Hand-over note, visit to a maker of bicycle and pump parts

They run 40 small lathes and presses, own all their machines and pay for every repair themselves. Loading is still done by hand on two shifts. They want a floor-mounted, six-axis jointed robot arm for each pair of machines. With similar customers behind them we should plan for 300 arms a year.

What it must do:
- Carry 5 kg, gripper included, with its centre of gravity 50 mm beyond the tool flange and the arm stretched out level.
- Reach 940 mm from the upright turning axis to the wrist centre.
- Turn at least 150° each way about its base.
- Move the three main axes at 120°/s or more and the three wrist axes at 200°/s or more.
- Stay put when the power fails, and still know its position after its cables have been unplugged.

What it must fit:
- Their pedestals: top plate 310 mm square, four M12 threads on a 220 mm square. Parts above the plate may overhang at the rear.
- Their grippers: ISO 9409-1-40-4-M6.
- A separate control cabinet, 220 V, with 2.5 kW of motor power in all. The arm must unplug from it.
- Their workshop hoist: 65 kg at most.

The site is indoors and dry, with dust and some oil mist, and no washing down.

Repairs matter as much as price. Their own fitter, with hand tools, should change any one motor in half a day with the arm on its pedestal, and set the axes to zero again without measuring equipment. Nothing may hang outside where it can catch on a machine door, beyond short lengths of protected cable.

Cost aim: 9,000 euros to build the arm, without the cabinet. Processes and suppliers are open.

# The design

**1. The stretched arm sets the loads**

The wrist centre is 885 mm from the shoulder axis (J2), and the load another 165 mm out. The payload alone asks 5 × 9.81 × 1.05 = 52 N m of J2. With the links, but without the cables, I estimate 166 N m, still to be tested.

At the elbow (J3) the payload asks 5 × 9.81 × 0.625 = 31 N m; I estimate 65 N m in all. J4 and J5 see 5 × 9.81 × 0.165 = 8 N m from the payload. J1 is upright and carries no gravity torque, only acceleration: the payload's 5 × 1.105² = 6.1 kg m² need 80 N m to reach 150°/s in 0.2 s, and the links come on top.

**2. Cables go through the middle of the base**

A loop outside the turret at 150 mm radius would have to pay out 0.86 m over 330°, where a machine door can catch it. So J1 gets a hollow reducer, and its motor stands beside the axis. A 33-tooth pinion drives a 99-tooth centre gear at 66 mm centres. Twelve cables, in a 25 mm bundle, pass a 28 mm acetal liner. They have 500 mm of free length, so 165° of turn makes 330° per metre.

**3. A one-sided upper arm**

A forked arm would need a second bearing at each end and bores in line across the fork. One link beside the turret needs one reducer at each end, with both seats cut in one set-up. The price is twist, because the link stands beside the payload's plane. It is therefore a closed box, 54 mm thick without its cable rib. The conduit runs inside and shows only at shoulder and elbow.

**4. Reducers follow torque, ratios follow speed**

All motors are rated for 3,000 rpm; J1 uses 2,740 of them.

| Axis | Motor | Ratio | Speed | Needed, static | Rated / peak |
|---|---|---|---|---|---|
| J1 | 750 W | 110 | 150°/s | none | 205 / 600 N m |
| J2 | 750 W | 126 | 142°/s | 166 | 240 / 612 |
| J3 | 400 W | 100 | 180°/s | 65 | 82 / 204 |
| J4 | 400 W | 81 | 220°/s | 9 | 33 / 100 |
| J5 | 100 W | 80 | 225°/s | 9 | 16 / 43 |
| J6 | 100 W | 50 | 360°/s | depends on offset | 7 / 23 |

J1 and J2 take cycloidal units. The next smaller one for J2 is rated 167 N m, which leaves nothing for motion. J3 to J6 take lighter strain wave units. J6's 7 N m hold 5 kg up to 140 mm off its axis.

The main bearings are inside the reducers. Six M10 bolts at 30 kN hold the arm on J2: 6 × 30,000 × 0.15 × 0.032 = 864 N m by friction, against 612 N m peak.

**5. Wrist motors sit at the wrist**

Motors at the elbow would lighten the forearm, but need nested shafts and bevel gears, and J5 would then turn J6. The cost aim decides against that. J5's motor lies across the forearm and drives by belt. J6's motor, 105 mm long, fits inside the wrist body and plugs straight into its reducer. Its leads must cross J5, so they are wound round that axis like a clock spring. They end in plugs in the forearm, so a motor can be changed without drawing a new harness.

J4's motor lies under its axis and drives a hollow reducer through a 1:1 belt, which leaves the middle free for the wrist's cables.

**6. Sand castings, because the links are hollow**

Milling the base from solid would start from a block of about 325 × 276 × 165 mm, or 40 kg. Die casting cannot form the closed arm, since a steel core could not be drawn out. Sand cores can, and patterns suit 300 a year and the cost aim. The six links are A356 aluminium, aged to T6. They ask for draft of about 1.2°, 2.5 mm of machining stock and, in the arm, core openings that double as hand holes. Aluminium also helps to keep the arm within the hoist's limit.

**7. Stops, power loss and zero**

J1 to J4 meet urethane buffers 1° past the controller's limits. J1 brings 59 J to a 13 × 46 × 13 mm pad, or 7.6 J/cm³. Every motor has a spring-applied brake; J2's must hold 166 / 126 = 1.3 N m. Two cells in the base keep the encoder counts while the arm is unplugged, and either can be changed alone. A 6 mm pin sets J1 and J5 to zero; a 4 mm key in paired slots sets the others.

**8. Making**

- Sand cast and machined: base, turret, upper arm, elbow, forearm, wrist body and the J1 motor, shoulder, elbow and side covers.
- Turned 6061: gear housing, collar, neck, pulleys, bearing seat. Turned C45: cable tube, spacer, tool flange. Turned acetal: liners and cable sleeve.
- Hobbed, hardened and bore-ground: J1 pinion, 16MnCr5.
- Milled from flat bar: J2 stop dog (6061) and J4 stop block (42CrMo4).
- Laser cut, bent or rolled where needed: DC01 shrouds, plates, battery panel, arm covers, brackets, clamp, tie bars and pulley cheeks.
- Laser cut: rubber and foam gaskets. Etched and soldered: battery board.
- Bought: motors, reducers, belts, bearings, seals, buffers, connectors, conduit, cables, cells and screws.

**9. Assembly and service**

1. Build the J1 gearing and turret aside, then bolt them to the base.
2. Fit the cable tube and liner, pull the harness up and tie it at both ends.
3. Fit the J1 motor, the J2 reducer and the J2 motor.
4. Bolt on the upper arm; draw the conduit through.
5. Build the elbow with J3 and J4 aside, then bolt it on.
6. Fit neck and forearm; the J4 output bolts go in through holes in the fork.
7. Fit the wrist body, J5 reducer, bearing seat, J6 drive and tool flange.
8. Fit the J5 motor and belt, plug the cables, fill with grease, set the zeros and close the covers.

For service, J1's motor lifts out upward, J2's comes out sideways, J3's and J4's through the opening behind the elbow cover, J5's under a side cover, and J6's forward with its reducer.

**10. Check against the brief**

- Payload 5 kg: met on static torque, J3 being tightest at 65 of 82 N m; to be confirmed by test.
- Reach: met, 55 + 425 + √(440² + 135²) = 940 mm.
- Base turn: met, 165° each way where 150° is asked.
- Speeds: met, 142°/s at the slowest main axis (120 asked) and 220°/s at the slowest wrist axis (200 asked).
- Holding on power loss: brakes fitted; to be tested.
- Position kept when unplugged: met by the cells in the base.
- Pedestal: met. The foot is 278 × 276 mm, inside the 310 mm plate, with its bolts on the 220 mm square; the connector box overhangs above the plate.
- Gripper face: met, ISO 9409-1-40-4-M6.
- Supply: met, 220 V and 2 × (750 + 400 + 100) = 2,500 W, through two plugs.
- Mass: not shown yet. I estimated 52 kg, but a tally of the pieces comes nearer 58 kg, against the hoist's 65 kg. Harness and grease must be added to the tally, and the arm weighed.
- Motor change in half a day: to be tested. The links must be propped first, since the brake comes out with its motor.
- Zero without measuring equipment: met with pin and key.
- Dust and oil mist: to be tested. The cast covers have gaskets, but the arm's hand-hole covers have none and the base shrouds only lap the drum; if dust gets in there, both need gaskets, and the turning gap between drum and turret needs a seal. I claim no IP rating.
- Outside cables: met; one conduit shows in two short stretches, besides the cabinet cables.
- 9,000 euros: not costed; quotes for reducers, motors and castings at 300 a year are needed before release. Sand castings and the simple wrist serve it.

Trade-offs and open points:
- J5 and J6 have no hard stops. An overrun of J5 would drive the tool flange or the gripper against the forearm, so a stop between forearm and wrist body has still to be drawn.
- J4's stop pin bends in a full-speed hit and must be renewed with its buffer. The buyer has still to be asked whether he takes on that repair; if not, J4 needs a buffer large enough to take the 12 J without bending the pin.
- J4's sealed reducer takes up to 0.85 of its motor's 1.27 N m just to turn.
- Some edges in the base must be scraped by hand.
- The shoulder cover's M6 × 140 screws have 194 − 18 − 45 + 0.8 = 131.8 mm to span, gasket included, and enter their threads by 8.2 mm. The threads are 11 mm deep, so a replacement may be at most 2.8 mm longer.
- Repeatability is not worked out and must be measured.

design.py (build123d, millimetres) builds the pieces and their assembly, and ends with product, the parts list, where each made piece names the folder of its shop programs. Its other words: bodies: what moves as one, the first standing still; joins: how the copies of a body hold; joints: a tree, each at 0 in the pose drawn; couples: gears, screws, belts and cables; cables: drawn only; order: each copy with the way it comes from, and how far; show: about six seconds of the product at work; stands: false if it is held, hung or bolted down; mounted: what a wall, door or bench holds; yearly: how many are made in a year; spec: the ratings, loads, sizes and flows of such a product; drives: what moves each axis; tools: tool points with their payload. Part 1 of 5:

FILE: design.py
"""Six-axis industrial arm: 5 kg payload, 940 mm to the wrist centre."""
import math
from functools import cache
from typing import NamedTuple

from build123d import *


# ---------------------------------------------------------------- patterns of holes
UP, DOWN, NEAR, FAR, FRONT, REAR = (0, 0, 1), (0, 0, -1), (0, -1, 0), (0, 1, 0), (1, 0, 0), (-1, 0, 0)
PITCH = {3: 0.5, 4: 0.7, 5: 0.8, 6: 1, 8: 1.25, 10: 1.5, 12: 1.75, 32: 1.5}
CLEAR = {3: 3.4, 4: 4.5, 5: 5.5, 6: 6.6, 8: 9, 10: 11, 12: 14}
DRILL_POINT = 140


class Holes(NamedTuple):
    """Like holes in one face. kind: through, flat (bottom), seat (H7, with a lead-in), groove (for an O-ring of that bore),
    tap, tap through, tap port (drilled through and tapped at its mouth), ream, ream through."""
    at: list
    out: tuple
    d: float
    depth: float
    kind: str = "through"


class Slot(NamedTuple):
    """A milled slot in a face. At this width and depth it is a mastering slot: a gauge key enters two of them when their axis stands at zero."""
    ends: list
    out: tuple
    width: float = 4
    depth: float = 3


def polar(radius, angle):
    return radius * math.cos(math.radians(angle)), radius * math.sin(math.radians(angle))


def ring(circle, count, start=0, centre=(0, 0)):
    spots = [polar(circle / 2, start + 360 * k / count) for k in range(count)]
    return [(centre[0] + a, centre[1] + b) for a, b in spots]


def ray(angle, *radii, centre=(0, 0)):
    return [ring(2 * radius, 1, angle, centre)[0] for radius in radii]


def grid(firsts, seconds):
    return [(a, b) for a in firsts for b in seconds]


def on_x(x, spots=((0, 0),)):
    return [(x, y, z) for y, z in spots]


def on_y(y, spots=((0, 0),)):
    return [(x, y, z) for x, z in spots]


def on_z(z, spots=((0, 0),)):
    return [(x, y, z) for x, y in spots]


# ---------------------------------------------------------------- axes
SHOULDER_X, SHOULDER_Z = 55, 285
ARM_LENGTH, ELBOW_OFFSET, FOREARM_LENGTH, FLANGE_X = 425, 135, 440, 115
POSE = {"J1": -5, "J2": 1, "J3": -34, "J4": -3, "J5": 90, "J6": 0}
LIMITS = {"J1": (-165, 165), "J2": (-70, 120), "J3": (-90, 70), "J4": (-170, 170), "J5": (-115, 115), "J6": (-360, 360)}
SHOULDER = (SHOULDER_X, SHOULDER_Z)

STOCK, DRAFT, LEAD = 2.5, 1.2, 0.5  # machining stock, draft and lead-in chamfer
EDGE_BREAK = 0.3  # cut edges that a hand meets are broken by this much; the solids leave it out
SLIP, PRESS = 0.015, 0.02  # a pilot's radius under its H7 seat; a pressed pin's or ring's diameter over its hole
SHEET, PLATE, THIN = 1.52, 4.76, 1.21
RING_GROOVE, RING_DEPTH = 5.4, 1.5  # the groove of a 2 mm O-ring: its outside over the ring's bore, and its depth
PORT_THREAD = 10  # a grease port takes a flush plug, or a nipple in its place
GASKET, GASKET_GAP, FOAM, FOAM_GAP = 1, 0.8, 3, 2  # the covers' gaskets, free and squeezed
WASHERS = {8: (8.4, 15, 1.6), 10: (10.5, 18, 1.6)}  # hardened, ISO 7092: they keep the bolts' preload on cast aluminium
ZERO_PIN = 6  # a gauge pin of this size passes across J1 or J5 at zero
DOWELS = {3: (8, 4), 4: (10, 5), 5: (12, 6), 6: (12, 5.5), 8: (16, 6.5), 10: (20, 10)}  # a clocking dowel's length, and the depth of the hole that slips over it
DOWEL_PLAY, DOWEL_TRAVEL = 0.04, 2  # a dowel's room across and along its slot
OVERRUN = 1  # degrees from the controller's limit to the buffer of a hard stop
# At rated load and speed J1, J2 and J3 bring 59, 47 and 18 J to their buffers: under 8 J a cm3, where urethane of 60 Shore D takes 11 at half its height.


def dowel_hole(at, out, d, kind="ream"):
    return Holes(at, out, d + PRESS, DOWELS[d][1], kind)


def dowel_slot(hole, along):
    """Where a pilot or another dowel centres the piece, the clocking dowel stands in a slot that points at it."""
    ends = [tuple(Vector(hole.at[0]) + Vector(along) * way * DOWEL_TRAVEL / 2) for way in (-1, 1)]
    return Slot(ends, hole.out, round(hole.d) + DOWEL_PLAY, hole.depth)


def meetings(axis, angle, sense):
    """Where a striker stands as it meets each of its two buffers, and which way it is then going."""
    return [(angle + sense * (limit + way * OVERRUN), sense * way) for limit, way in zip(LIMITS[axis], (-1, 1))]


def ahead(meeting, radius, by):
    angle, way = meeting
    return ray(angle + 90 * way, by, centre=polar(radius, angle))[0]


# ---------------------------------------------------------------- servo motors
class Motor(NamedTuple):
    watts: int
    frame: float
    flange: float
    pilot: float
    circle: float
    screw: int
    body: float
    brake: float
    encoder: float
    can: float
    shaft: float
    reach: float
    key: float
    keyway: float
    end: int
    outlet: float


MOTOR_750 = Motor(750, 80, 8, 70, 90, 5, 80, 30, 22, 66, 19, 35, 6, 12.3, 6, 51)  # 80 mm servo flange
MOTOR_400 = Motor(400, 60, 7, 50, 70, 4, 68, 28, 20, 56, 14, 30, 5, 9.3, 5, 36)  # 60 mm servo flange
MOTOR_100 = Motor(100, 40, 5, 30, 46, 4, 56, 29, 20, 38, 8, 25, 3, 5.4, 3, 22)  # 40 mm servo flange, with flying leads
MOTOR_SPIGOT, MOTOR_SHOULDER = 2.5, 4
OVERHANG = 0.5  # a hub stands this far past its shaft, so that the end screw clamps it

# ---------------------------------------------------------------- base
FOOT, FOOT_CORNER, FOOT_TOP, BOLT_SQUARE, FOOT_BOLT, FOOT_WASHER = 276, 28, 16, 220, 35, (13, 24, 2.5)
DRUM_R, DRUM_IN, DRUM_TOP = 113.5, 107, 156
BOX_REAR, BOX_HALF, BOX_Z, BOX_WALL = -186, 78, (47, 165), 6
BOX_MID = sum(BOX_Z) / 2
DECK_UNDER, DECK, DECK_RIM, DECK_WEB, HUB_R = 56, 68, 72, 9, 62
RIB_ANGLES, DECK_RIB, RIB_FOOT, RIB_KNEE, RIB_TOE, HUB_RING = (0, 36, 72, 112, 156), 8, 42, 88, 103, 54  # ribs on both sides of X tie a ring under the hub to the drum and the foot
DECK_FILLET, BAY_CORNER = 4, 8
SERVICE_WINDOW = (-52, 52, 84, 140)  # behind each shroud, for the J1 buffers
PASSAGE_HALF, PASSAGE_Z, PASSAGE_END, PASSAGE_CORNER = 20, (BOX_Z[0] + 8, 104), -70, 16  # the cables' way from the box through the deck, between two ribs
EARTH, EARTH_BOSS = (-122, 146), 10
BATTERY_WINDOW, BATTERY_PANEL = (-172, -108, 60, 152), (-184, -96, 54, 158)
J1_STOP_ANGLE, J1_LUG_R, J1_LUG_Z = 15, 92.5, (94, 154)  # the striker's place on the gear housing, and the lug opposite it in the drum
LUG_WALL = 12  # the drum behind that lug, inside the box, where it is flattened to let a socket at the earth nut
J1_ZERO, ZERO_BOSS = (-126, 0), (8, 152)  # the mastering hole, and the radius and underside of its boss
TIE_BAR, TIE_BAR_SCREWS, TIE_SLOT, TIE_SPAN = (60, 16), (-24, 24), (8, 5), 30  # the harness is tied to these bars
HARNESS_D, LOOP_R, LOOP_SPAN, HARNESS_BEND, HARNESS_SPACER = 25, 70, (90, -126), 29, 18  # the slack loop under the deck, from its tie onward
J1_SHAFT_D, TUBE_D, TUBE_BORE, TUBE_FLANGE, TUBE_FLANGE_R = 110, 38, 31.75, 4, 31
LINER_D, LINER_BORE, LINER_FLANGE = 31.4, 28, 6
J1_SHAFT_BOLTS, TUBE_SCREWS, LINER_SCREWS, J1_DOWEL = ring(88, 8, 22.5), ring(52, 3), ring(52, 3, 60), [(44, 0)]
HARNESS_SCREWS = ray(LOOP_SPAN[0], *[LOOP_R + x for x in TIE_BAR_SCREWS])
J1_INLET, J1_INLET_Z, INLET_RIB = (0, -26.5), 61.5, 8  # grease goes in through the deck, under the reducer, and out above it
DRAIN_R, DRAIN_ANGLES = 94, (-134, -100, -54, -18, 18, 54, 100, 134)  # these holes drain the drum, and hold the casting on its first fixture
SHROUD_Z, SHROUD_SPAN = (19.5, 168), (0.3, 136)
SHROUD_SCREWS = [(10, 26), (58, 26), (101, 26), (130, 26), (10, 149), (130, 149)]  # angle, height

FOOT_HOLES = Holes(on_z(0, grid((-BOLT_SQUARE / 2, BOLT_SQUARE / 2), (-BOLT_SQUARE / 2, BOLT_SQUARE / 2))), DOWN, CLEAR[12], FOOT_TOP + 1)
FOOT_SPOTS = Holes([(x, y, FOOT_TOP + 3) for x, y, _ in FOOT_HOLES.at], UP, 26, 4, "flat")
FOOT_DOWELS = Holes(on_z(0, [(80, -122), (80, 122)]), DOWN, 8, FOOT_TOP + 2, "ream through")
FOOT_JACKS = Holes(on_z(0, [(-122, -78), (-122, 78)]), DOWN, 8, FOOT_TOP + 3, "tap through")
DECK_FACE = Holes(on_z(DECK_UNDER - STOCK), DOWN, 2 * HUB_RING - 2, STOCK, "flat")
DECK_TOP = Holes(on_z(DECK_RIM + STOCK), UP, 2 * HUB_R + 4, STOCK, "flat")
DECK_SEAT = Holes(on_z(DECK_RIM), UP, J1_SHAFT_D, DECK_RIM - DECK, "seat")
DECK_BORE = Holes(on_z(DECK), UP, TUBE_D, DECK - DECK_UNDER, "seat")
DECK_GROOVE = Holes(on_z(DECK_UNDER), DOWN, TUBE_D + RING_GROOVE, RING_DEPTH, "flat")
DECK_RING = Holes(on_z(DECK), UP, 64, RING_DEPTH, "groove")
DECK_HOLES = Holes(on_z(DECK_UNDER, J1_SHAFT_BOLTS), DOWN, CLEAR[8], DECK - DECK_UNDER + STOCK)
DECK_SPOT = Holes(on_z(DECK_UNDER - STOCK, HARNESS_SCREWS[1:]), DOWN, 17, STOCK, "flat")
DECK_TAPS = Holes(on_z(DECK_UNDER, TUBE_SCREWS + LINER_SCREWS), DOWN, 4, 7.5, "tap")
HARNESS_TAPS = Holes(on_z(DECK_UNDER, HARNESS_SCREWS), DOWN, 4, 7.5, "tap")
DECK_DRAINS = Holes(on_z(DECK, [polar(DRAIN_R, angle) for angle in DRAIN_ANGLES]), UP, CLEAR[6], DECK_WEB)
DECK_DOWEL = dowel_hole(on_z(DECK, J1_DOWEL), UP, 8)
DECK_DOWEL_SLOT = dowel_slot(DECK_DOWEL, FRONT)
DECK_RISER = Holes(on_z(DECK, [J1_INLET]), UP, 5, DECK - J1_INLET_Z + 2.5, "flat")
DECK_PORT = Holes(on_y(-DRUM_R, [(0, J1_INLET_Z)]), NEAR, 8, DRUM_R - HUB_R, "tap port")
DECK_DUCT = Holes(on_y(-HUB_R, [(0, J1_INLET_Z)]), NEAR, 4.5, HUB_R + J1_INLET[1], "flat")
BASE_ZERO = Holes(on_z(BOX_Z[1] + 2, [J1_ZERO]), UP, ZERO_PIN, 9.5, "ream")  # it starts above the crown of the box's roof
REAR_TAPS = Holes(on_x(BOX_REAR, grid((-71, 71), (BOX_MID - 52, BOX_MID + 52))), REAR, 4, 9, "tap")
PANEL_TAPS = Holes(on_y(BOX_HALF, grid((-178, -102), (70, 142))), FAR, 4, BOX_WALL, "tap through")
EARTH_TAP = Holes(on_y(-BOX_HALF, [EARTH]), NEAR, 4, EARTH_BOSS, "tap through")
SHROUD_TAPS = [Holes([(*polar(DRUM_R, way * angle), z)], (*polar(1, way * angle), 0), 4, DRUM_R - DRUM_IN + 1, "tap through")
               for way in (-1, 1) for angle, z in SHROUD_SCREWS]

PLUG_Y, PLUG_CUTOUT, PLUG_SCREWS = (-36, 36), (35, 66), grid((-16, 16), (-41.5, 41.5))  # size 10B bulkhead housing
PLUG_W, PLUG_H, PLUG_FLANGE, PLUG_SEAM, PLUG_END, GLAND_END, GLAND_RISE = 43, 73, 5, 24, 78, 118, 12
REAR_PLATE = (2 * BOX_HALF - 2, BOX_Z[1] - BOX_Z[0] - 2)
CELL_D, CELL_LENGTH, CELL_X, CELL_Z = 14.5, 50.5, -140, (80.7, 95.3)  # ER14505
CLAMP_POSTS, CLAMP_HALF, CLAMP_Z, CLAMP_LIP, CLAMP_BEND = [(CELL_X, 71.2), (CELL_X, 104.8)], 25.7, (66, 110), 7.5, 1.5
CELL_PAD = (44, 28, 3)  # foam, squeezed by a third
BOARD_SIZE, BOARD_T, BOARD_Z, BOARD_HOLES = (56, 36), 1.6, 131, [(-24, 0), (24, 0)]
BOARD_PLUGS, BOARD_PLUG_H, BOARD_PITCH = [(-11, -12), (9, -12), (-11, 13)], 5.7, 2  # both cells, and the 12-pole plug with a pair for each encoder
BOARD_POSTS = [(CELL_X + x, BOARD_Z + z) for x, z in BOARD_HOLES]
POST_D, CLAMP_POST, BOARD_POST = 4.2, 18, 8

# ---------------------------------------------------------------- J1 gearing
J1_CASE_D, J1_FLANGE_D, J1_FLANGE_Z, J1_TOP = 150, 181, (90, 108), 126  # size 27C hollow cycloidal unit
J1_CASE_BOLTS, J1_SEAT_R = ring(166, 12, 15), J1_CASE_D / 2 + 0.02  # the seat is bored to the middle of H8
MODULE, PINION_TEETH, CENTRE_TEETH, BACKLASH = 1, 33, 99, 0.08
J1_MOTOR = (-MODULE * (PINION_TEETH + CENTRE_TEETH) / 2, 0)
HOUSING_R, HOUSING_FLANGE_R, HOUSING_DECK, TURRET_Z, GEAR_ROOM_R, GEAR_ROOM_TOP = 90.5, 111.5, 158, 170, 72, 153
CENTRE_GEAR_Z, PINION_FACE, PINION_HUB, PINION_TIP = (140, 150), (19, 31), 30, MODULE * (PINION_TEETH + 2) / 2
TUBE_SEAL, SEAL_W = 50, 7
GEAR_BEARING = (50, 65, 7)  # ball bearing 6810 on the centre gear's upper hub
J1_STRIKER_HALF, J1_STRIKER_END, J1_BUFFER = 6, 104, (13, 46, 13)  # the striker is left standing on the housing's wall, and has a buffer on each flank
STRIKER_RING, BULGE_R = 106, 8.25  # the ring that it is milled from, and the hollow at each root that a buffer bulges into
BRIDGE_HALF, BRIDGE_GAP, BRIDGE_RISE, BRIDGE_FOOT, BRIDGE_BEND, BRIDGE_TIE = 35, 22, (4.5, 17.5), 31, 1.5, 11  # the bracket that the harness is tied to over the tube
BRIDGE_X, BRIDGE_SCREWS = HARNESS_D / 2 + 0.1, grid([24], (-28.5, 28.5))
TURRET_CIRCLE_R = 98
TURRET_SCREWS = [polar(TURRET_CIRCLE_R, a) for a in (-137, -72, -36, 36, 72, 108, 125)]
UNDER_SCREW, UNDER_BOSS = [(TURRET_CIRCLE_R, 0)], (7.5, 9)  # no driver gets under the barrel, so this bolt comes from below into a boss like its head
TURRET_DOWELS = [polar(TURRET_CIRCLE_R, a) for a in (-90, 90)]

TUBE_FOOT, LINER_FOOT, LINER_TOP = DECK_UNDER - TUBE_FLANGE, DECK_UNDER - TUBE_FLANGE - LINER_FLANGE, TURRET_Z + 3
TUBE_SECTION = [(TUBE_BORE / 2, TUBE_FOOT, 1), (TUBE_FLANGE_R, TUBE_FOOT, LEAD), (TUBE_FLANGE_R, DECK_UNDER), (TUBE_D / 2 - SLIP, DECK_UNDER),
                (TUBE_D / 2 - SLIP, TURRET_Z + 1, 0.8), (TUBE_BORE / 2, TURRET_Z + 1, 1)]
TUBE_HOLES = Holes(on_z(TUBE_FOOT, TUBE_SCREWS + LINER_SCREWS), DOWN, CLEAR[4], TUBE_FLANGE)
LINER_SECTION = [(LINER_BORE / 2, LINER_FOOT, 4), (TUBE_FLANGE_R, LINER_FOOT, LEAD), (TUBE_FLANGE_R, TUBE_FOOT), (LINER_D / 2, TUBE_FOOT), (LINER_D / 2, LINER_TOP, 0.3), (LINER_BORE / 2, LINER_TOP, 0.8)]
LINER_HOLES = Holes(on_z(LINER_FOOT, LINER_SCREWS), DOWN, CLEAR[4], LINER_FLANGE)
LINER_POCKETS = Holes(on_z(LINER_FOOT, TUBE_SCREWS), DOWN, 7.5, LINER_FLANGE)
GEAR_BEARING_R, GEAR_BEARING_TOP = GEAR_BEARING[1] / 2 + SLIP, GEAR_ROOM_TOP + GEAR_BEARING[2]  # G7: the mesh's load stands still on the outer ring, so it slides in
GEAR_FLOAT = 0.3  # the centre gear stands on its bearing in the reducer, so the housing's bolts must not clamp the upper one
GEAR_SEAT_TOP = GEAR_BEARING_TOP + GEAR_FLOAT
HOUSING_SECTION = [(21, GEAR_BEARING_TOP + 1), (30.5, GEAR_BEARING_TOP + 1), (30.5, GEAR_SEAT_TOP), (GEAR_BEARING_R, GEAR_SEAT_TOP), (GEAR_BEARING_R, GEAR_ROOM_TOP, LEAD),
                   (GEAR_ROOM_R, GEAR_ROOM_TOP), (GEAR_ROOM_R, J1_TOP + 1), (J1_SEAT_R, J1_TOP + 1),
                   (J1_SEAT_R, J1_FLANGE_Z[1] + RING_DEPTH, 0.3), ((J1_CASE_D + RING_GROOVE) / 2, J1_FLANGE_Z[1] + RING_DEPTH),
                   ((J1_CASE_D + RING_GROOVE) / 2, J1_FLANGE_Z[1]), (STRIKER_RING, J1_FLANGE_Z[1], LEAD), (STRIKER_RING, HOUSING_DECK),
                   (HOUSING_FLANGE_R, HOUSING_DECK, LEAD), (HOUSING_FLANGE_R, TURRET_Z, LEAD), (TUBE_SEAL / 2, TURRET_Z, LEAD),
                   (TUBE_SEAL / 2, TURRET_Z - SEAL_W), (21, TURRET_Z - SEAL_W)]
HOUSING_CASE_TAPS = Holes(on_z(J1_FLANGE_Z[1], J1_CASE_BOLTS), DOWN, 8, 13.5, "tap")
HOUSING_MOTOR_SEAT = Holes(on_z(TURRET_Z, [J1_MOTOR]), UP, MOTOR_750.pilot, 3.5, "seat")
HOUSING_PINION_ROOM = Holes(on_z(TURRET_Z - 3.5, [J1_MOTOR]), UP, 2 * PINION_TIP + 2.5, 38.5, "flat")
HOUSING_RING = Holes(on_z(TURRET_Z, [J1_MOTOR]), UP, 73, RING_DEPTH, "groove")
J1_MOTOR_SCREWS = ring(MOTOR_750.circle, 4, -45, J1_MOTOR)
HOUSING_INNER_TAPS = Holes(on_z(TURRET_Z, J1_MOTOR_SCREWS[:2]), UP, 5, 9.5, "tap")  # blind, over the grease
HOUSING_OUTER_TAPS = Holes(on_z(TURRET_Z, J1_MOTOR_SCREWS[2:]), UP, 5, TURRET_Z - HOUSING_DECK, "tap through")
# The grease leaves at the very top of its room: through the bearing, up a riser, and out through the flange.
J1_OUTLET_ANGLE, J1_OUTLET_Z, J1_RISER_R = -108, (HOUSING_DECK + TURRET_Z) / 2, 29
HOUSING_PORT = Holes(on_z(J1_OUTLET_Z, ray(J1_OUTLET_ANGLE, HOUSING_FLANGE_R)), (*polar(1, J1_OUTLET_ANGLE), 0), 6, 40, "tap port")
HOUSING_DUCT = Holes(on_z(J1_OUTLET_Z, ray(J1_OUTLET_ANGLE, HOUSING_FLANGE_R - HOUSING_PORT.depth)), HOUSING_PORT.out, 4.5, HOUSING_FLANGE_R - HOUSING_PORT.depth - J1_RISER_R, "flat")
HOUSING_RISER = Holes(on_z(GEAR_BEARING_TOP, ray(J1_OUTLET_ANGLE, J1_RISER_R)), DOWN, 4, 6.5, "flat")
HOUSING_TURRET_TAPS = Holes(on_z(TURRET_Z, TURRET_SCREWS), UP, 8, TURRET_Z - HOUSING_DECK, "tap through")
HOUSING_DOWELS = Holes(on_z(TURRET_Z, TURRET_DOWELS), UP, 8 - PRESS, TURRET_Z - HOUSING_DECK, "ream through")
HOUSING_UNDER_SINK = Holes(on_z(HOUSING_DECK, UNDER_SCREW), DOWN, 14, 6, "flat")  # the bolt's head passes over the drum's lug
HOUSING_UNDER_HOLE = Holes(on_z(TURRET_Z, UNDER_SCREW), UP, CLEAR[8], TURRET_Z - HOUSING_DECK - HOUSING_UNDER_SINK.depth)
HOUSING_BRIDGE_TAPS = Holes(on_z(TURRET_Z, BRIDGE_SCREWS), UP, 4, 8, "tap")
PINION_END = MOTOR_750.reach + OVERHANG
PINION_SECTION = [(MOTOR_750.shaft / 2, MOTOR_SHOULDER, LEAD), (PINION_HUB / 2, MOTOR_SHOULDER, LEAD), (PINION_HUB / 2, PINION_FACE[0]),
                  (PINION_TIP, PINION_FACE[0], LEAD), (PINION_TIP, PINION_FACE[1], LEAD), (PINION_HUB / 2, PINION_FACE[1]),
                  (PINION_HUB / 2, PINION_END, LEAD), (MOTOR_750.shaft / 2, PINION_END, LEAD)]

# ---------------------------------------------------------------- turret and J2
RIM_R, RIM_TOP = 133, 180
BARREL_R, BARREL_IN, BARREL_LIP, BARREL_NEAR, BARREL_FAR = 72.5, 66, -67, -44, 45
PEDESTAL_FRONT, PEDESTAL_NEAR, PEDESTAL_CORNER, PEDESTAL_BLEND = 85, -50, 20, 5
WELL, WELL_TOP = (J1_MOTOR[0] - 48, J1_MOTOR[0] + 48, -51, 66), 256  # the J1 motor's well: x from, to, y from, to
WELL_MOUTH = (J1_MOTOR[0] - 42, J1_MOTOR[0] + 42, -41.5, 55)  # the motor lifts out through it
TUNNEL, TUNNEL_MOUTH = (-18, 201), -100
TUNNEL_R, TUNNEL_FLARE = 14, (19, 30, 42, 56)  # its cored bore, and the flare into the pedestal: radius and stations
TUNNEL_SIDE = [(-52, RIM_TOP - 2), (22, RIM_TOP - 2), (0, 224, 16), (-40, 224, 16)]
ARM_INNER, J2_OUTPUT, J2_OUTPUT_D, J2_FLANGE_D, J2_PILOT_D, J2_CASE_BACK = -70, -74, 94, 133, 113, -12  # size 25N cycloidal unit
J2_BACK, J2_MOTOR_Y, J2_SEAL, J2_HUB_D, J2_RING_Y = -6, 12, 42, 30, -17
J2_CASE_BOLTS, J2_CASE_GRIP = ring(123, 16, 11.25), 17
J2_OUTPUT_BOLTS = [(x, way * z) for way in (1, -1) for x, z in ((-19.5, 26), (0, 32), (19.5, 26))]
J2_DOWEL, J2_OUTLET = [(35, 21)], [(28, 0)]
J2_INLET_ANGLE, J2_MARK_ANGLE = 105, 170  # grease goes in behind the reducer, and out through the arm's hub
J2_DOG_R, J2_DOG_SPAN, J2_DOG_T, J2_BUFFER = (74, 96), (50, 120), 17, (22, 15, 22)  # each end of a dog on the arm meets a buffer on a lug
J2_DOG_MID = sum(J2_DOG_R) / 2
J2_DOG_SCREWS, J2_DOG_DOWELS = ([polar(J2_DOG_MID - 1, angle) for angle in angles] for angles in ((75, 95), (61, 109)))
J2_STOPS = meetings("J2", J2_DOG_SPAN[1], -1)[0], meetings("J2", J2_DOG_SPAN[0], -1)[1]
J2_LUG_R, J2_LUG_Y = (66, 97), ARM_INNER + 2
DRIVER_WAY = 11  # half width of the notches in the barrel's lip over the bolt that stands under it
J2_CAP, J2_CAP_SEAT = (22, 4), 69  # the end cap in the output's middle
COVER_SCREWS, COVER_END, COVER_NOTCH, COVER_WALL = ring(122, 4), 194, 18, 4
CAP_FLANGE, CAP_TOP, CAP_R, CAP_SHIFT = 4, 309, 40.5, 23
CAP_SCREWS = [(J1_MOTOR[0] + way * x, y) for x, y in ((24, -45.5), (31, 60)) for way in (-1, 1)]
FITTING_THREAD, FITTING_D, FITTING_LENGTH, CONDUIT_D = 32, 38, 14, 30  # M32 x 1.5 conduit fitting

TURRET_HOLES = Holes(on_z(TURRET_Z, TURRET_SCREWS), DOWN, CLEAR[8], RIM_TOP - TURRET_Z)
TURRET_SPOTS = Holes(on_z(RIM_TOP + 4, TURRET_SCREWS), UP, 17, 5.5, "flat")
TURRET_UNDER_TAP = Holes(on_z(TURRET_Z, UNDER_SCREW), DOWN, 8, RIM_TOP + UNDER_BOSS[1] - TURRET_Z, "tap through")
TURRET_DOWEL_HOLE, TURRET_CLOCKING = (dowel_hole([at], DOWN, 8) for at in on_z(TURRET_Z, TURRET_DOWELS))
TURRET_DOWEL_SLOT = dowel_slot(TURRET_CLOCKING, FAR)
TURRET_ZERO = Holes(on_z(TURRET_Z, [J1_ZERO]), DOWN, ZERO_PIN, RIM_TOP - TURRET_Z, "ream through")
TURRET_LIP_FACE = Holes(on_y(BARREL_LIP - STOCK, [SHOULDER]), NEAR, 2 * BARREL_R + 2, STOCK, "flat")
TURRET_CRADLE = Holes(on_y(BARREL_LIP, [SHOULDER]), NEAR, J2_FLANGE_D + 2, BARREL_NEAR - BARREL_LIP, "flat")
TURRET_MARK = Slot(on_y(BARREL_LIP, ray(J2_MARK_ANGLE, BARREL_R - 9, BARREL_R + 4, centre=SHOULDER)), NEAR)
TURRET_SEAT = Holes(on_y(BARREL_NEAR, [SHOULDER]), NEAR, J2_PILOT_D, J2_BACK - BARREL_NEAR, "seat")
TURRET_CASE_TAPS = Holes(on_y(BARREL_NEAR, [(SHOULDER_X + a, SHOULDER_Z + b) for a, b in J2_CASE_BOLTS]), NEAR, 5, 14.5, "tap")
TURRET_MOTOR_FACE = Holes(on_y(J2_MOTOR_Y + STOCK, [SHOULDER]), FAR, 106, STOCK, "flat")
TURRET_MOTOR_SEAT = Holes(on_y(J2_MOTOR_Y, [SHOULDER]), FAR, MOTOR_750.pilot, MOTOR_SHOULDER, "seat")
TURRET_SEAL_SEAT = Holes(on_y(J2_MOTOR_Y - MOTOR_SHOULDER, [SHOULDER]), FAR, J2_SEAL, SEAL_W, "seat")
# The way for the input gear is bored right through together with the reducer's seat; the motor's seat is centred on it.
TURRET_SHAFT_WAY = Holes(on_y(J2_BACK, [SHOULDER]), NEAR, 34, J2_MOTOR_Y + STOCK + 1 - J2_BACK, "seat")
TURRET_MOTOR_TAPS = Holes(on_y(J2_MOTOR_Y, ring(MOTOR_750.circle, 4, 45, SHOULDER)), FAR, 5, 13.5, "tap")
TURRET_PORT = Holes(on_y((J2_BACK + J2_CASE_BACK) / 2, ray(J2_INLET_ANGLE, BARREL_R, centre=SHOULDER)), on_y(0, ray(J2_INLET_ANGLE, 1))[0], 6, BARREL_R - J2_PILOT_D / 2 + 0.5, "tap port")
TURRET_COVER_TAPS = Holes(on_y(BARREL_FAR, [(SHOULDER_X + a, SHOULDER_Z + b) for a, b in COVER_SCREWS]), FAR, 6, 11, "tap")
TURRET_CAP_TAPS = Holes(on_z(WELL_TOP, CAP_SCREWS), UP, 4, 9.5, "tap")
TUNNEL_SPOT = Holes(on_y(TUNNEL_MOUTH - 2, [TUNNEL]), NEAR, FITTING_D + 1, 2, "flat")
TUNNEL_TAP = Holes(on_y(TUNNEL_MOUTH, [TUNNEL]), NEAR, FITTING_THREAD, 12, "tap")
COVER_HOLES = Holes(on_z(COVER_END - COVER_NOTCH, COVER_SCREWS), UP, CLEAR[6], 8)
COVER_NOTCHES = Holes(on_z(COVER_END, ring(132, 4)), UP, 22, COVER_NOTCH, "flat")
CAP_HOLES = Holes(on_z(WELL_TOP, CAP_SCREWS), DOWN, CLEAR[4], CAP_FLANGE)

# ---------------------------------------------------------------- upper arm and J3
ARM_OUTER, ARM_SLOPE, ARM_WALL = -124, 9.5, 5.5
ARM_FOOT_R, ARM_WAIST, ARM_WAIST_Z, ARM_HEAD_R = 68, 50.5, 220, 56
RIB_TOP, RIB_Z, RIB_RAMP, RIB_HALF, RIB_ROOT, RIB_WALL = -162, (92, 362), 32, 16, (31, 24.5), 4.5
ARM_ROOM_HALF, ARM_INNER_WALL, HUB_POCKET = 40, 5, (-40, 16, -14, 14, 13)  # the arm is a closed box
TIE_BAR_Z, TIE_BAR_Y = (165, 285), -108
HAND_HOLE, ARM_COVER, ARM_COVER_SCREWS = (-32, 32, -15, 15, 6), (72, 50), grid((-28, 28), (-20.5, 20.5))  # one over each tie bar
RELIEF_CENTRE, RELIEF_R, RELIEF_DEPTH = (129.5, 110), 80, 17  # the arm's edge clears the turret's rim while the forward buffer gives
J3_OUTPUT, J3_OUTPUT_D, J3_NOSE_D, J3_FLANGE_D, J3_PILOT_D = -92, 63, 86, 107, 67  # size 25 cup unit
J3_FLANGE_Y, J3_BACK, J3_MOTOR_Y = (-62, -52), -48, -34
J3_OUTPUT_BOLTS, J3_CASE_BOLTS = ring(42, 8, 90), ring(96, 10)
J3_DOWEL = [polar(26, 112.5)]
J3_LUGS, J3_LUG_R = ((-34, 23), (111, 14)), 76  # stop blocks on the elbow: angle and half length
J3_STRIKER_R, J3_STRIKER_ANGLE, J3_BUFFER = 69, -127, (16, 10, 20)  # an M10 head on the arm runs in a rebate from buffer to buffer
J3_HEAD_R, J3_LUG_FACE, REBATE_R, REBATE_Y = 8, J3_BUFFER[2] / 2, (58.5, 81), -56
J3_STOPS = [(angle + way * math.degrees(math.asin((J3_HEAD_R + J3_LUG_FACE) / J3_STRIKER_R)), way) for angle, way in meetings("J3", J3_STRIKER_ANGLE, 1)]  # the buffers' middles
ARM_HEAD = (0, ARM_LENGTH)

ARM_J2_SEAT = Holes(on_y(ARM_INNER), FAR, J2_OUTPUT_D, ARM_INNER - J2_OUTPUT, "seat")
ARM_J2_HOLES = Holes(on_y(J2_OUTPUT, J2_OUTPUT_BOLTS), FAR, CLEAR[10], J2_OUTPUT - ARM_OUTER)
ARM_J2_SINKS = Holes(on_y(ARM_OUTER, J2_OUTPUT_BOLTS), NEAR, 19, 10 + WASHERS[10][2], "flat")
ARM_J3_NEST = Holes(on_y(ARM_INNER, [ARM_HEAD]), FAR, J3_NOSE_D + 2, 18.5, "flat")
ARM_J3_SEAT = Holes(on_y(ARM_INNER - 18.5, [ARM_HEAD]), FAR, J3_OUTPUT_D, 3.5, "seat")
ARM_J3_HOLES = Holes(on_y(J3_OUTPUT, [(a, ARM_LENGTH + b) for a, b in J3_OUTPUT_BOLTS]), FAR, CLEAR[8], J3_OUTPUT - ARM_OUTER)
ARM_J3_SINKS = Holes(on_y(ARM_OUTER, [(a, ARM_LENGTH + b) for a, b in J3_OUTPUT_BOLTS[1:]]), NEAR, 14, 8, "flat")
ARM_J2_DOWEL = dowel_hole(on_y(J2_OUTPUT, J2_DOWEL), FAR, 8)
ARM_J3_DOWEL = dowel_hole(on_y(J3_OUTPUT, [(a, ARM_LENGTH + b) for a, b in J3_DOWEL]), FAR, 6)
ARM_PORT = Holes(on_y(ARM_OUTER, J2_OUTLET), NEAR, 6, J2_OUTPUT - ARM_OUTER, "tap port")
ARM_PORT_RING = Holes(on_y(J2_OUTPUT, J2_OUTLET), FAR, 10, RING_DEPTH, "flat")
ARM_J2_STOP_TAPS = Holes(on_y(ARM_INNER, J2_DOG_SCREWS), FAR, 8, 19, "tap")
ARM_J2_STOP_DOWELS = Holes(on_y(ARM_INNER, J2_DOG_DOWELS), FAR, 10 - PRESS, DOWELS[10][0] - DOWELS[10][1] + 1, "ream")
J2_DOG_SINKS = Holes(on_z(0, J2_DOG_SCREWS), DOWN, 14, 8.5, "flat")
J2_DOG_HOLES = Holes(on_z(J2_DOG_SINKS.depth, J2_DOG_SCREWS), DOWN, CLEAR[8], J2_DOG_T - J2_DOG_SINKS.depth)
J2_DOG_DOWEL_HOLES = Holes(on_z(0, J2_DOG_DOWELS), DOWN, 10 + PRESS, J2_DOG_T, "ream through")
ARM_J3_STOP_TAP = Holes(on_y(ARM_INNER, ray(J3_STRIKER_ANGLE, J3_STRIKER_R, centre=ARM_HEAD)), FAR, 10, 17, "tap")
ARM_MARKS = [Slot(on_y(ARM_INNER, ray(angle, radius + 3, radius - 7, centre=centre)), FAR) for angle, radius, centre in ((J2_MARK_ANGLE, ARM_FOOT_R, (0, 0)), (90, ARM_HEAD_R, ARM_HEAD))]
ARM_COVER_TAPS = Holes(on_y(ARM_INNER, [(a, z + b) for z in TIE_BAR_Z for a, b in ARM_COVER_SCREWS]), FAR, 3, ARM_INNER_WALL, "tap through")
ARM_TIE_SPOTS = Holes(on_y(TIE_BAR_Y + STOCK, grid(TIE_BAR_SCREWS, TIE_BAR_Z)), FAR, 12.7, STOCK, "flat")
ARM_TIE_TAPS = Holes(on_y(TIE_BAR_Y, grid(TIE_BAR_SCREWS, TIE_BAR_Z)), FAR, 4, 8, "tap")

# ---------------------------------------------------------------- elbow and J4
ELBOW_HALF, ELBOW_WALL, ELBOW_TOP_R, ELBOW_FRONT, COLLAR_R = 62, 6, 63, 141, 64
ELBOW_SIDE = [(-68, -64, 64), (52, -64, 56), (105, 28, 14), (107, 66, 8), (ELBOW_FRONT - 2, 118, 8), (ELBOW_FRONT - 2, 212), (-42, 212), (-65, 160, 20)]
ELBOW_ROOM = [(-62, -58, 58), (48.5, -58, 50), (99, 29.5, 10), (101, 68, 8), (124, 104, 8), (124, 206), (-38, 206), (-59, 158.5, 14)]
ELBOW_PAD = [(-65.5, -61.5, 61), (50.5, -61.5, 53), (102.5, 28.5, 12), (104, 152, 16), (-61, 152, 16)]  # the cover's seat
ELBOW_PAD_Y, ELBOW_LIP, ELBOW_COVER_T, ELBOW_DOME = 65, 10, 5, (50, 91)
ELBOW_HATCH = (-56.5, 97, 36, 99, 6)  # the lip is narrower where the J4 motor goes in with its pulley
ELBOW_COVER_SCREWS = [(-55.5, 118), (-57.5, 22), (-43.5, -36), (41, -49), (92, 22), (97.5, 118), (22, 146)]
J3_BOSS_R, J3_BOSS_Y = 62.5, -67.5
INLET, INLET_R, INLET_Y = (16, ELBOW_OFFSET), 33, -70
TOP_PADS, TOP_PAD_Z, TOP_PLUG_X, NOSE_PAD = (20, 102), ELBOW_OFFSET + 67, 70, (128, 139)
CLIP_W, CLIP_T, CLIP_REACH, CLIP_FOUR, CLIP_TWO = 10, 1.8, 14, 13.4, 10  # rubber-lined P-clips for four and for two cables
ELBOW_CLIP = (-18, 122)
J4_PILOT_D, J4_FLANGE_D, J4_FLANGE_T, J4_OUTPUT_D, J4_OUTPUT, J4_INPUT, J4_INPUT_D, J4_HOLLOW = 90, 110, 21, 85, 176, 105, 44, 29  # size 25 hat unit
J4_CASE_BOLTS, J4_OUTPUT_BOLTS, J4_INPUT_SCREWS = ring(102, 12, 15), ring(62, 8, 22.5), ring(36.5, 4, 45)
J4_MOTOR_X, J4_CENTRES, J4_TEETH = 61, 67.5, 32
J4_MOTOR_Z = ELBOW_OFFSET - J4_CENTRES
BRACKET_Y, BRACKET_Z, BRACKET_TOP, BRACKET_HEEL, BRACKET_BEND = -46, (36, 119), 32, 5, 5
BRACKET_SCREWS, SLOT_TRAVEL, BRACKET_SKIM = grid((13, 43), [108]), 4, 0.5
BRACKET_DOWELS, GUIDE_W = grid([28], (68, 108)), 5.04  # the bracket slides on two dowels, which keep the J4 motor parallel to the reducer
BRACKET_FOOT = BRACKET_Y + PLATE - BRACKET_SKIM
HUB_BAND_R, HUB_BAND_Y = 60, BRACKET_Y - 1.5  # a band round the J3 hub backs the reducer's recess with a full wall, and passes under the bracket
HUB_BAND_ENDS = (-30, -35)  # the x and the z at which it runs into the backing of the rebate
COLLAR_END, NECK_R, NECK_IN, NECK_WALL, NECK_FLANGE_R, NECK_FLANGE = 172, 46, 39.5, 17, 56, (228, 238)
NECK_SPIGOT_D, NECK_SCREWS = 84, ring(102, 8, 22.5)
J4_DOWEL, NECK_DOWEL, J4_BLOCK_DOWEL = [(-36, 0)], [(0, 51)], [(0, 52)]
J4_BLOCK_R, J4_BLOCK_SPAN, J4_BLOCK_SCREWS = (47, 62), 21, J4_CASE_BOLTS[2:4]  # the stop block on top of the collar, quenched and tempered as sold
J4_BLOCK_STEPS, J4_FINGER_FROM = ((23, 5), (8.5, 9), (3, 20)), 53.5  # half width and height of its ears, its base and its finger, and where the finger begins
# The urethane sleeve takes a bump at teaching speed. At full speed J4 brings 12 J, which bend the soft pin 20 degrees at 4.5 kN; it still stops the axis, and is renewed.
J4_STOP_X, J4_STOP_PIN, J4_BUFFER = 187, (8, 32), (8.05, 11, 14)  # the pin under the neck and its sleeve
SLEEVE_D, SLEEVE_BORE, SLEEVE_START, SLEEVE_HEAD, SLEEVE_SCREWS = 26, 22, 52, (42, 3), ring(34, 2)

ELBOW_RECESS = Holes(on_y(J3_BOSS_Y), NEAR, J3_FLANGE_D + 1, J3_FLANGE_Y[1] - J3_BOSS_Y, "flat")
ELBOW_GROOVE = Holes(on_y(J3_FLANGE_Y[1]), NEAR, J3_PILOT_D + RING_GROOVE, RING_DEPTH, "flat")
ELBOW_J3_SEAT = Holes(on_y(J3_FLANGE_Y[1] + RING_DEPTH), NEAR, J3_PILOT_D, 3.5, "seat")
ELBOW_MOTOR_SEAT = Holes(on_y(J3_BACK + 1), NEAR, MOTOR_400.pilot, J3_MOTOR_Y - J3_BACK - 1, "seat")
ELBOW_CASE_TAPS = Holes(on_y(J3_FLANGE_Y[1], J3_CASE_BOLTS), NEAR, 5, 11.5, "tap")
ELBOW_MOTOR_FACE = Holes(on_y(J3_MOTOR_Y + STOCK), FAR, 86, STOCK, "flat")
ELBOW_MOTOR_TAPS = Holes(on_y(J3_MOTOR_Y, ring(MOTOR_400.circle, 4, 45)), FAR, 4, 9, "tap")
ELBOW_BRACKET_FACE = Holes(on_y(BRACKET_Y + STOCK, BRACKET_SCREWS + BRACKET_DOWELS), FAR, 24, STOCK, "flat")
ELBOW_BRACKET_TAPS = Holes(on_y(BRACKET_Y, BRACKET_SCREWS), FAR, 5, 9.5, "tap")
ELBOW_BRACKET_DOWELS = Holes(on_y(BRACKET_Y, BRACKET_DOWELS), FAR, 5 - PRESS, DOWELS[5][0] - DOWELS[5][1] + 1, "ream")
ELBOW_CLIP_FACE = Holes(on_y(BRACKET_Y + STOCK, [ELBOW_CLIP]), FAR, 24, STOCK, "flat")
ELBOW_CLIP_TAP = Holes(on_y(BRACKET_Y, [ELBOW_CLIP]), FAR, 4, 8, "tap")
ELBOW_MARK = Slot(on_y(J3_BOSS_Y, ray(90, J3_FLANGE_D / 2 - 3, J3_BOSS_R + 3)), NEAR)
ELBOW_COVER_TAPS = Holes(on_y(ELBOW_PAD_Y, ELBOW_COVER_SCREWS), FAR, 4, 8, "tap")
INLET_SPOT = Holes(on_y(INLET_Y - 2, [INLET]), NEAR, 44, 2, "flat")
INLET_TAP = Holes(on_y(INLET_Y, [INLET]), NEAR, FITTING_THREAD, 17, "tap through")
ELBOW_J4_SEAT = Holes(on_x(ELBOW_FRONT, [(0, ELBOW_OFFSET)]), FRONT, J4_PILOT_D, 18, "seat")
ELBOW_J4_TAPS = Holes(on_x(ELBOW_FRONT, [(a, ELBOW_OFFSET + b) for a, b in J4_CASE_BOLTS]), FRONT, 4, 10.5, "tap")
TOP_PAD_TAPS = Holes(on_z(TOP_PAD_Z, grid(TOP_PADS, (-22, 22))), UP, 5, 7, "tap")
TOP_PLUG_TAP = Holes(on_z(ELBOW_OFFSET + ELBOW_TOP_R, [(TOP_PLUG_X, 0)]), UP, 6, ELBOW_WALL + 1, "tap through")
ELBOW_COVER_HOLES = Holes(on_y(ELBOW_PAD_Y, ELBOW_COVER_SCREWS), NEAR, CLEAR[4], ELBOW_COVER_T)

COLLAR_SEAT = ELBOW_FRONT + J4_FLANGE_T
COLLAR_SECTION = [(J4_FLANGE_D / 2, ELBOW_FRONT + 0.2, LEAD), (COLLAR_R, ELBOW_FRONT + 0.2, LEAD), (COLLAR_R, 157, 1), (62, 157), (62, 165, 1.5), (58, 165),
                  (58, COLLAR_END, 1), (J4_OUTPUT_D / 2 + 0.5, COLLAR_END, LEAD), (J4_OUTPUT_D / 2 + 0.5, COLLAR_SEAT, LEAD), (J4_FLANGE_D / 2, COLLAR_SEAT)]
COLLAR_HOLES = Holes(on_z(COLLAR_END, J4_CASE_BOLTS), UP, CLEAR[4], COLLAR_END - COLLAR_SEAT)
COLLAR_DOWEL = Holes(on_z(COLLAR_END, J4_BLOCK_DOWEL), UP, 5 - PRESS, COLLAR_END - COLLAR_SEAT, "ream through")
COLLAR_MARK = Slot(on_z(COLLAR_END, ray(0, COLLAR_R - 3, J4_OUTPUT_D / 2 - 2)), UP)
J4_BLOCK_HOLES = Holes(on_z(COLLAR_END + J4_BLOCK_STEPS[0][1], J4_BLOCK_SCREWS), UP, CLEAR[4], J4_BLOCK_STEPS[0][1])
J4_BLOCK_DOWEL_HOLE = dowel_hole(on_z(COLLAR_END, J4_BLOCK_DOWEL), DOWN, 5)
NECK_FLOOR = J4_OUTPUT + NECK_WALL
NECK_SECTION = [(SLEEVE_D / 2, J4_OUTPUT), (J4_OUTPUT_D / 2, J4_OUTPUT), (J4_OUTPUT_D / 2, COLLAR_END + 1, LEAD), (NECK_R, COLLAR_END + 1, LEAD), (NECK_R, NECK_FLANGE[0]),
                (NECK_FLANGE_R, NECK_FLANGE[0], 1), (NECK_FLANGE_R, NECK_FLANGE[1], LEAD), (NECK_SPIGOT_D / 2 - SLIP, NECK_FLANGE[1]),
                (NECK_SPIGOT_D / 2 - SLIP, NECK_FLANGE[1] + 3, LEAD), (NECK_IN, NECK_FLANGE[1] + 3, LEAD), (NECK_IN, NECK_FLOOR), (SLEEVE_D / 2, NECK_FLOOR, LEAD)]
NECK_FLOOR_HOLES = Holes(on_z(J4_OUTPUT, J4_OUTPUT_BOLTS), DOWN, CLEAR[5], NECK_WALL)
NECK_FLANGE_HOLES = Holes(on_z(NECK_FLANGE[1], NECK_SCREWS), UP, CLEAR[5], NECK_FLANGE[1] - NECK_FLANGE[0])
NECK_SLEEVE_TAPS = Holes(on_z(NECK_FLOOR, SLEEVE_SCREWS), UP, 3, 6.5, "tap")
NECK_STOP_HOLE = Holes([(0, -NECK_R, J4_STOP_X)], NEAR, J4_STOP_PIN[0] - PRESS, J4_STOP_PIN[1] - J4_BUFFER[2], "ream")
NECK_J4_DOWEL = dowel_hole(on_z(J4_OUTPUT, J4_DOWEL), DOWN, 5)
NECK_FLANGE_DOWEL = Holes(on_z(NECK_FLANGE[1], NECK_DOWEL), UP, 5 - PRESS, NECK_FLANGE[1] - NECK_FLANGE[0], "ream through")

NECK_MARK = Slot(on_z(COLLAR_END + 1, ray(0, NECK_R + 3, J4_OUTPUT_D / 2 - 1)), DOWN)
SLEEVE_SECTION = [(SLEEVE_BORE / 2, SLEEVE_START, LEAD), (SLEEVE_D / 2 - 0.3, SLEEVE_START, 0.3), (SLEEVE_D / 2 - 0.3, J4_OUTPUT - 1), (SLEEVE_D / 2 - 0.05, J4_OUTPUT),
                  (SLEEVE_D / 2 - 0.05, NECK_FLOOR), (SLEEVE_HEAD[0] / 2, NECK_FLOOR), (SLEEVE_HEAD[0] / 2, NECK_FLOOR + SLEEVE_HEAD[1], LEAD), (SLEEVE_BORE / 2, NECK_FLOOR + SLEEVE_HEAD[1], 1)]
SLEEVE_HOLES = Holes(on_z(NECK_FLOOR + SLEEVE_HEAD[1], SLEEVE_SCREWS), UP, CLEAR[3], SLEEVE_HEAD[1])

# ---------------------------------------------------------------- HTD 5M belts and pulleys
BELT_PITCH, BELT_LINE, BELT_W, BELT_BACK, TOOTH_FACE, CHEEK = 5, 0.57, 9, 1.7, 10.5, 1.5
GROOVE_DEPTH, GROOVE_R, GROOVE_FLARE, GROOVE_TIP = 2.2, 1.6, 6, 0.48  # ISO 13050 H5M: a round root, flanks that open, rounded tips
WRIST_TEETH, SPACER_LENGTH, SPACER_D = 18, 9, 10.6
J4_PULLEY_R, WRIST_PULLEY_R = (teeth * BELT_PITCH / (2 * math.pi) - BELT_LINE for teeth in (J4_TEETH, WRIST_TEETH))
J4_CHEEK_R, WRIST_CHEEK_R = 28, 16.5
J4_PULLEY_END = MOTOR_400.reach + OVERHANG
J4_BELT_X = J4_MOTOR_X + J4_PULLEY_END - TOOTH_FACE
PULLEY_LENGTH = MOTOR_100.reach + OVERHANG - MOTOR_SHOULDER - SPACER_LENGTH
J4_DRIVER_SECTION = [(MOTOR_400.shaft / 2, MOTOR_SHOULDER, LEAD), (13, MOTOR_SHOULDER, LEAD), (13, J4_PULLEY_END - TOOTH_FACE - CHEEK), (J4_CHEEK_R, J4_PULLEY_END - TOOTH_FACE - CHEEK),
                     (J4_CHEEK_R, J4_PULLEY_END - TOOTH_FACE), (J4_PULLEY_R, J4_PULLEY_END - TOOTH_FACE), (J4_PULLEY_R, J4_PULLEY_END, 0.3), (MOTOR_400.shaft / 2, J4_PULLEY_END, 0.3)]
J4_DRIVEN_SECTION = [(J4_HOLLOW / 2, J4_BELT_X, 0.3), (J4_PULLEY_R, J4_BELT_X, 0.3), (J4_PULLEY_R, J4_INPUT + 2, LEAD), (J4_INPUT_D / 2, J4_INPUT + 2, LEAD),
                     (J4_INPUT_D / 2, J4_INPUT), (J4_HOLLOW / 2, J4_INPUT, 0.3)]
J4_DRIVEN_HOLES = Holes(on_z(J4_BELT_X, J4_INPUT_SCREWS), DOWN, CLEAR[3], J4_INPUT - J4_BELT_X)
WRIST_PULLEY_SECTION = [(MOTOR_100.shaft / 2, 0, 0.3), (SPACER_D / 2, 0), (SPACER_D / 2, PULLEY_LENGTH - TOOTH_FACE - CHEEK), (WRIST_CHEEK_R, PULLEY_LENGTH - TOOTH_FACE - CHEEK),
                        (WRIST_CHEEK_R, PULLEY_LENGTH - TOOTH_FACE), (WRIST_PULLEY_R, PULLEY_LENGTH - TOOTH_FACE), (WRIST_PULLEY_R, PULLEY_LENGTH, 0.3), (MOTOR_100.shaft / 2, PULLEY_LENGTH, 0.3)]
SPACER_SECTION = [(4.05, 0), (SPACER_D / 2, 0, 0.2), (SPACER_D / 2, SPACER_LENGTH, 0.2), (4.05, SPACER_LENGTH)]

# ---------------------------------------------------------------- forearm, J5 and J6
class Jack(NamedTuple):
    """A panel connector: its height on the plug plate, its section, and where its key stands."""
    z: float
    size: tuple
    key: float


FORK_REAR, FORK_KNEE, FORK_SLOT, FORK_GAP, FORK_HALF = 249, 290, 350, 36.5, 56
FORK_SEAT, FORK_WAIST = (41, 45, 55), (52, 54, 62)  # half heights at the rear and along the prong, and the head's radius
POCKET_HALF, POCKET_HEAD_R, POCKET_FLOOR, POCKET_REAR, BAY_FRONT = 34.5, 42.5, 42, 254, 345
PRONG_Y, WRIST_CENTRE = 44, (FOREARM_LENGTH, 0)
BAY_HOLLOW, BAY_BORE = (272, 35, 42.5), 76  # where the bay's walls get thinner, half its width and height there; the way in from the neck
J5_CENTRES, J5_MOTOR_Y = 117.5, -46
J5_MOTOR_X = FOREARM_LENGTH - J5_CENTRES
JACK_PLATE, JACK_PLATE_X, JACK_PLATE_Y, JACK_PLATE_SCREWS = (35, 66), 276, 28, grid([265], (-27.5, 27.5))  # the wrist motors' plugs, under the far cover
# Power and encoder connectors differ in size, and J5's and J6's in their key, so no plug enters another's jack.
POWER_JACK, SIGNAL_JACK, JACK_X, JACK_BACK, JACK_FRONT, JACK_PLUG, JACK_KEY = (12, 8), (13, 6), 284, 5, 6, 12, 1.2
JACKS = {"J5 power": Jack(-18, POWER_JACK, -2.5), "J5 encoder": Jack(-6, SIGNAL_JACK, -2.5), "J6 power": Jack(6, POWER_JACK, 2.5), "J6 encoder": Jack(18, SIGNAL_JACK, 2.5)}
JACK_POST, JACK_POST_D, JACK_POST_LENGTH, PRONG_CLIP = (264, -CLIP_REACH), 7.1, 25, (368, 8)  # the clips on both sides of those plugs
MOTOR_PLATE, MOTOR_PLATE_SCREWS, MOTOR_PLATE_TRAVEL = (41, 66), grid((-10, 10), (-27.5, 27.5)), 2
MOTOR_PLATE_TAPS = Holes(on_z(PLATE, ring(MOTOR_100.circle, 2, 45)), UP, 4, PLATE, "tap through")
SIDE_FLAT, SIDE_TOP, SIDE_WALL, SIDE_SLOPE = -73, -80, 4, ((FORK_REAR, -62), (309, -80))
PANEL_HALF, PANEL_R, CROWN_R, CROWN_H = 28, 39, 29, 3
SIDE_SCREWS = [*grid((272, 351), (-38.5, 38.5)), (FOREARM_LENGTH + 47, 0)]
J5_OUTPUT, J5_OUTPUT_D, J5_NOSE_D, J5_FLANGE_D, J5_FLANGE_T = -32, 46, 63, 79, 8  # size 17 flat unit
J5_OUTPUT_BOLTS, J5_CASE_BOLTS, J5_DOWEL, J5_ZERO = ring(25, 6, 30), ring(71, 6), [(16.5, 0)], 36
J5_PULLEY_Y = J5_MOTOR_Y - MOTOR_SHOULDER - SPACER_LENGTH
WRIST_HALF, WRIST_FACE, WRIST_BACK, WRIST_HEIGHT, WRIST_FLOOR = 35, 64, -65, 44, -26
SUPPORT, SEAT_BORE = (35, 47, 7), 27  # ball bearing 6807; the J6 motor's leads pass through its journal
SUPPORT_Y, FLOAT = WRIST_HALF - SUPPORT[2], 0.8  # the J5 reducer locates the wrist, so the support bearing slides on its journal
SEAT_SCREWS, SEAT_FLANGE = [polar(25, a) for a in (60, 120, 240, 300)], 3
SEAT_LINER_BORE, SEAT_LINER_FLANGE, SEAT_LINER_PRESS = 24, (18, 4), 0.08  # an acetal bush keeps the leads off that journal
POWER_D, LEAD_D, SIGNAL_D = 5.5, 5, 4.5  # the power cables of J1 to J4 and of the wrist, and the encoder cables
LEAD_TIE_X, LEAD_TIE_Y, LEAD_LANES = -12, 21.5, (-2.4, 2.4)  # both leads are tied to the J6 motor's brake
KEY, KEYSEAT_FLOOR, MOTOR_KEY = (3, 3, 10), 2.2, 19  # the 3 mm key that 100 W servos have on their 8 mm shaft
J6_PILOT_D, J6_FLANGE_D, J6_FLANGE_T, J6_NOSE_D, J6_OUTPUT, J6_OUTPUT_D = 56, 72, 8, 56, 100, 44  # size 14 unit
J6_MOTOR_X = 50  # the motor is screwed to its back, inside the wrist body
J6_CASE_BOLTS, J6_OUTPUT_BOLTS, J6_DOWEL = ring(64, 6, 30), ring(37, 8, 22.5), [(0, -18.5)]
TOOL_FLANGE_D = 57
TOOL_SPIGOT, TOOL_RECESS, TOOL_CIRCLE = (50, 6), (25, 6), 40  # ISO 9409-1-40-4-M6: spigot 50 h8, recess 25 H7, pin hole 6 H7

FORK_NECK_SEAT = Holes(on_x(NECK_FLANGE[1]), REAR, NECK_SPIGOT_D, 4, "seat")
FORK_NECK_TAPS = Holes(on_x(NECK_FLANGE[1], NECK_SCREWS), REAR, 5, 11, "tap")
FORK_NECK_DOWEL = dowel_hole(on_x(NECK_FLANGE[1], NECK_DOWEL), REAR, 5)
FORK_ACCESS = Holes(on_x(FORK_SLOT, J4_OUTPUT_BOLTS), FRONT, 10, FORK_SLOT - BAY_FRONT)  # the J4 output bolts and their driver pass through these
FORK_FACES = [Holes(on_y(way * (PRONG_Y + STOCK), [WRIST_CENTRE]), out, 82, STOCK, "flat") for way, out in ((-1, NEAR), (1, FAR))]
FORK_J5_SEAT = Holes(on_y(-PRONG_Y, [WRIST_CENTRE]), NEAR, J5_NOSE_D, PRONG_Y - FORK_GAP, "seat")
FORK_J6_SEAT = Holes(on_y(PRONG_Y, [WRIST_CENTRE]), FAR, SUPPORT[0] + 2, PRONG_Y - FORK_GAP, "seat")
FORK_J5_TAPS = Holes(on_y(-PRONG_Y, [(FOREARM_LENGTH + a, b) for a, b in J5_CASE_BOLTS]), NEAR, 4, PRONG_Y - FORK_GAP, "tap through")
FORK_J6_TAPS = Holes(on_y(PRONG_Y, [(FOREARM_LENGTH + a, b) for a, b in SEAT_SCREWS]), FAR, 4, PRONG_Y - FORK_GAP, "tap through")
FORK_ZERO = Holes(on_y(PRONG_Y, [(FOREARM_LENGTH + J5_ZERO, 0)]), FAR, ZERO_PIN, PRONG_Y - FORK_GAP, "ream through")
FORK_CLIP_FACE = Holes(on_y(PRONG_Y + STOCK, [PRONG_CLIP]), FAR, 17, STOCK, "flat")
FORK_CLIP_TAP = Holes(on_y(PRONG_Y, [PRONG_CLIP]), FAR, 4, PRONG_Y - FORK_GAP, "tap through")
LEDGE_T, LEDGE_FROM, LEDGE_HALF = 9, 22.5, 34
# For the motor plate and the plug plate: the ledges' face and its way out, their middle and half length, and the same of the room milled over them.
LEDGES = [(J5_MOTOR_Y, NEAR, J5_MOTOR_X, 17, J5_MOTOR_X, 21.5), (JACK_PLATE_Y, FAR, JACK_PLATE_SCREWS[0][0] + 1, 6, JACK_PLATE_X, JACK_PLATE[0] / 2 + 0.5)]
LEDGE_TAPS = [Holes(on_y(J5_MOTOR_Y, [(J5_MOTOR_X + a, b) for a, b in MOTOR_PLATE_SCREWS]), NEAR, 4, LEDGE_T, "tap through"),
              Holes(on_y(JACK_PLATE_Y, JACK_PLATE_SCREWS), FAR, 4, LEDGE_T, "tap through")]
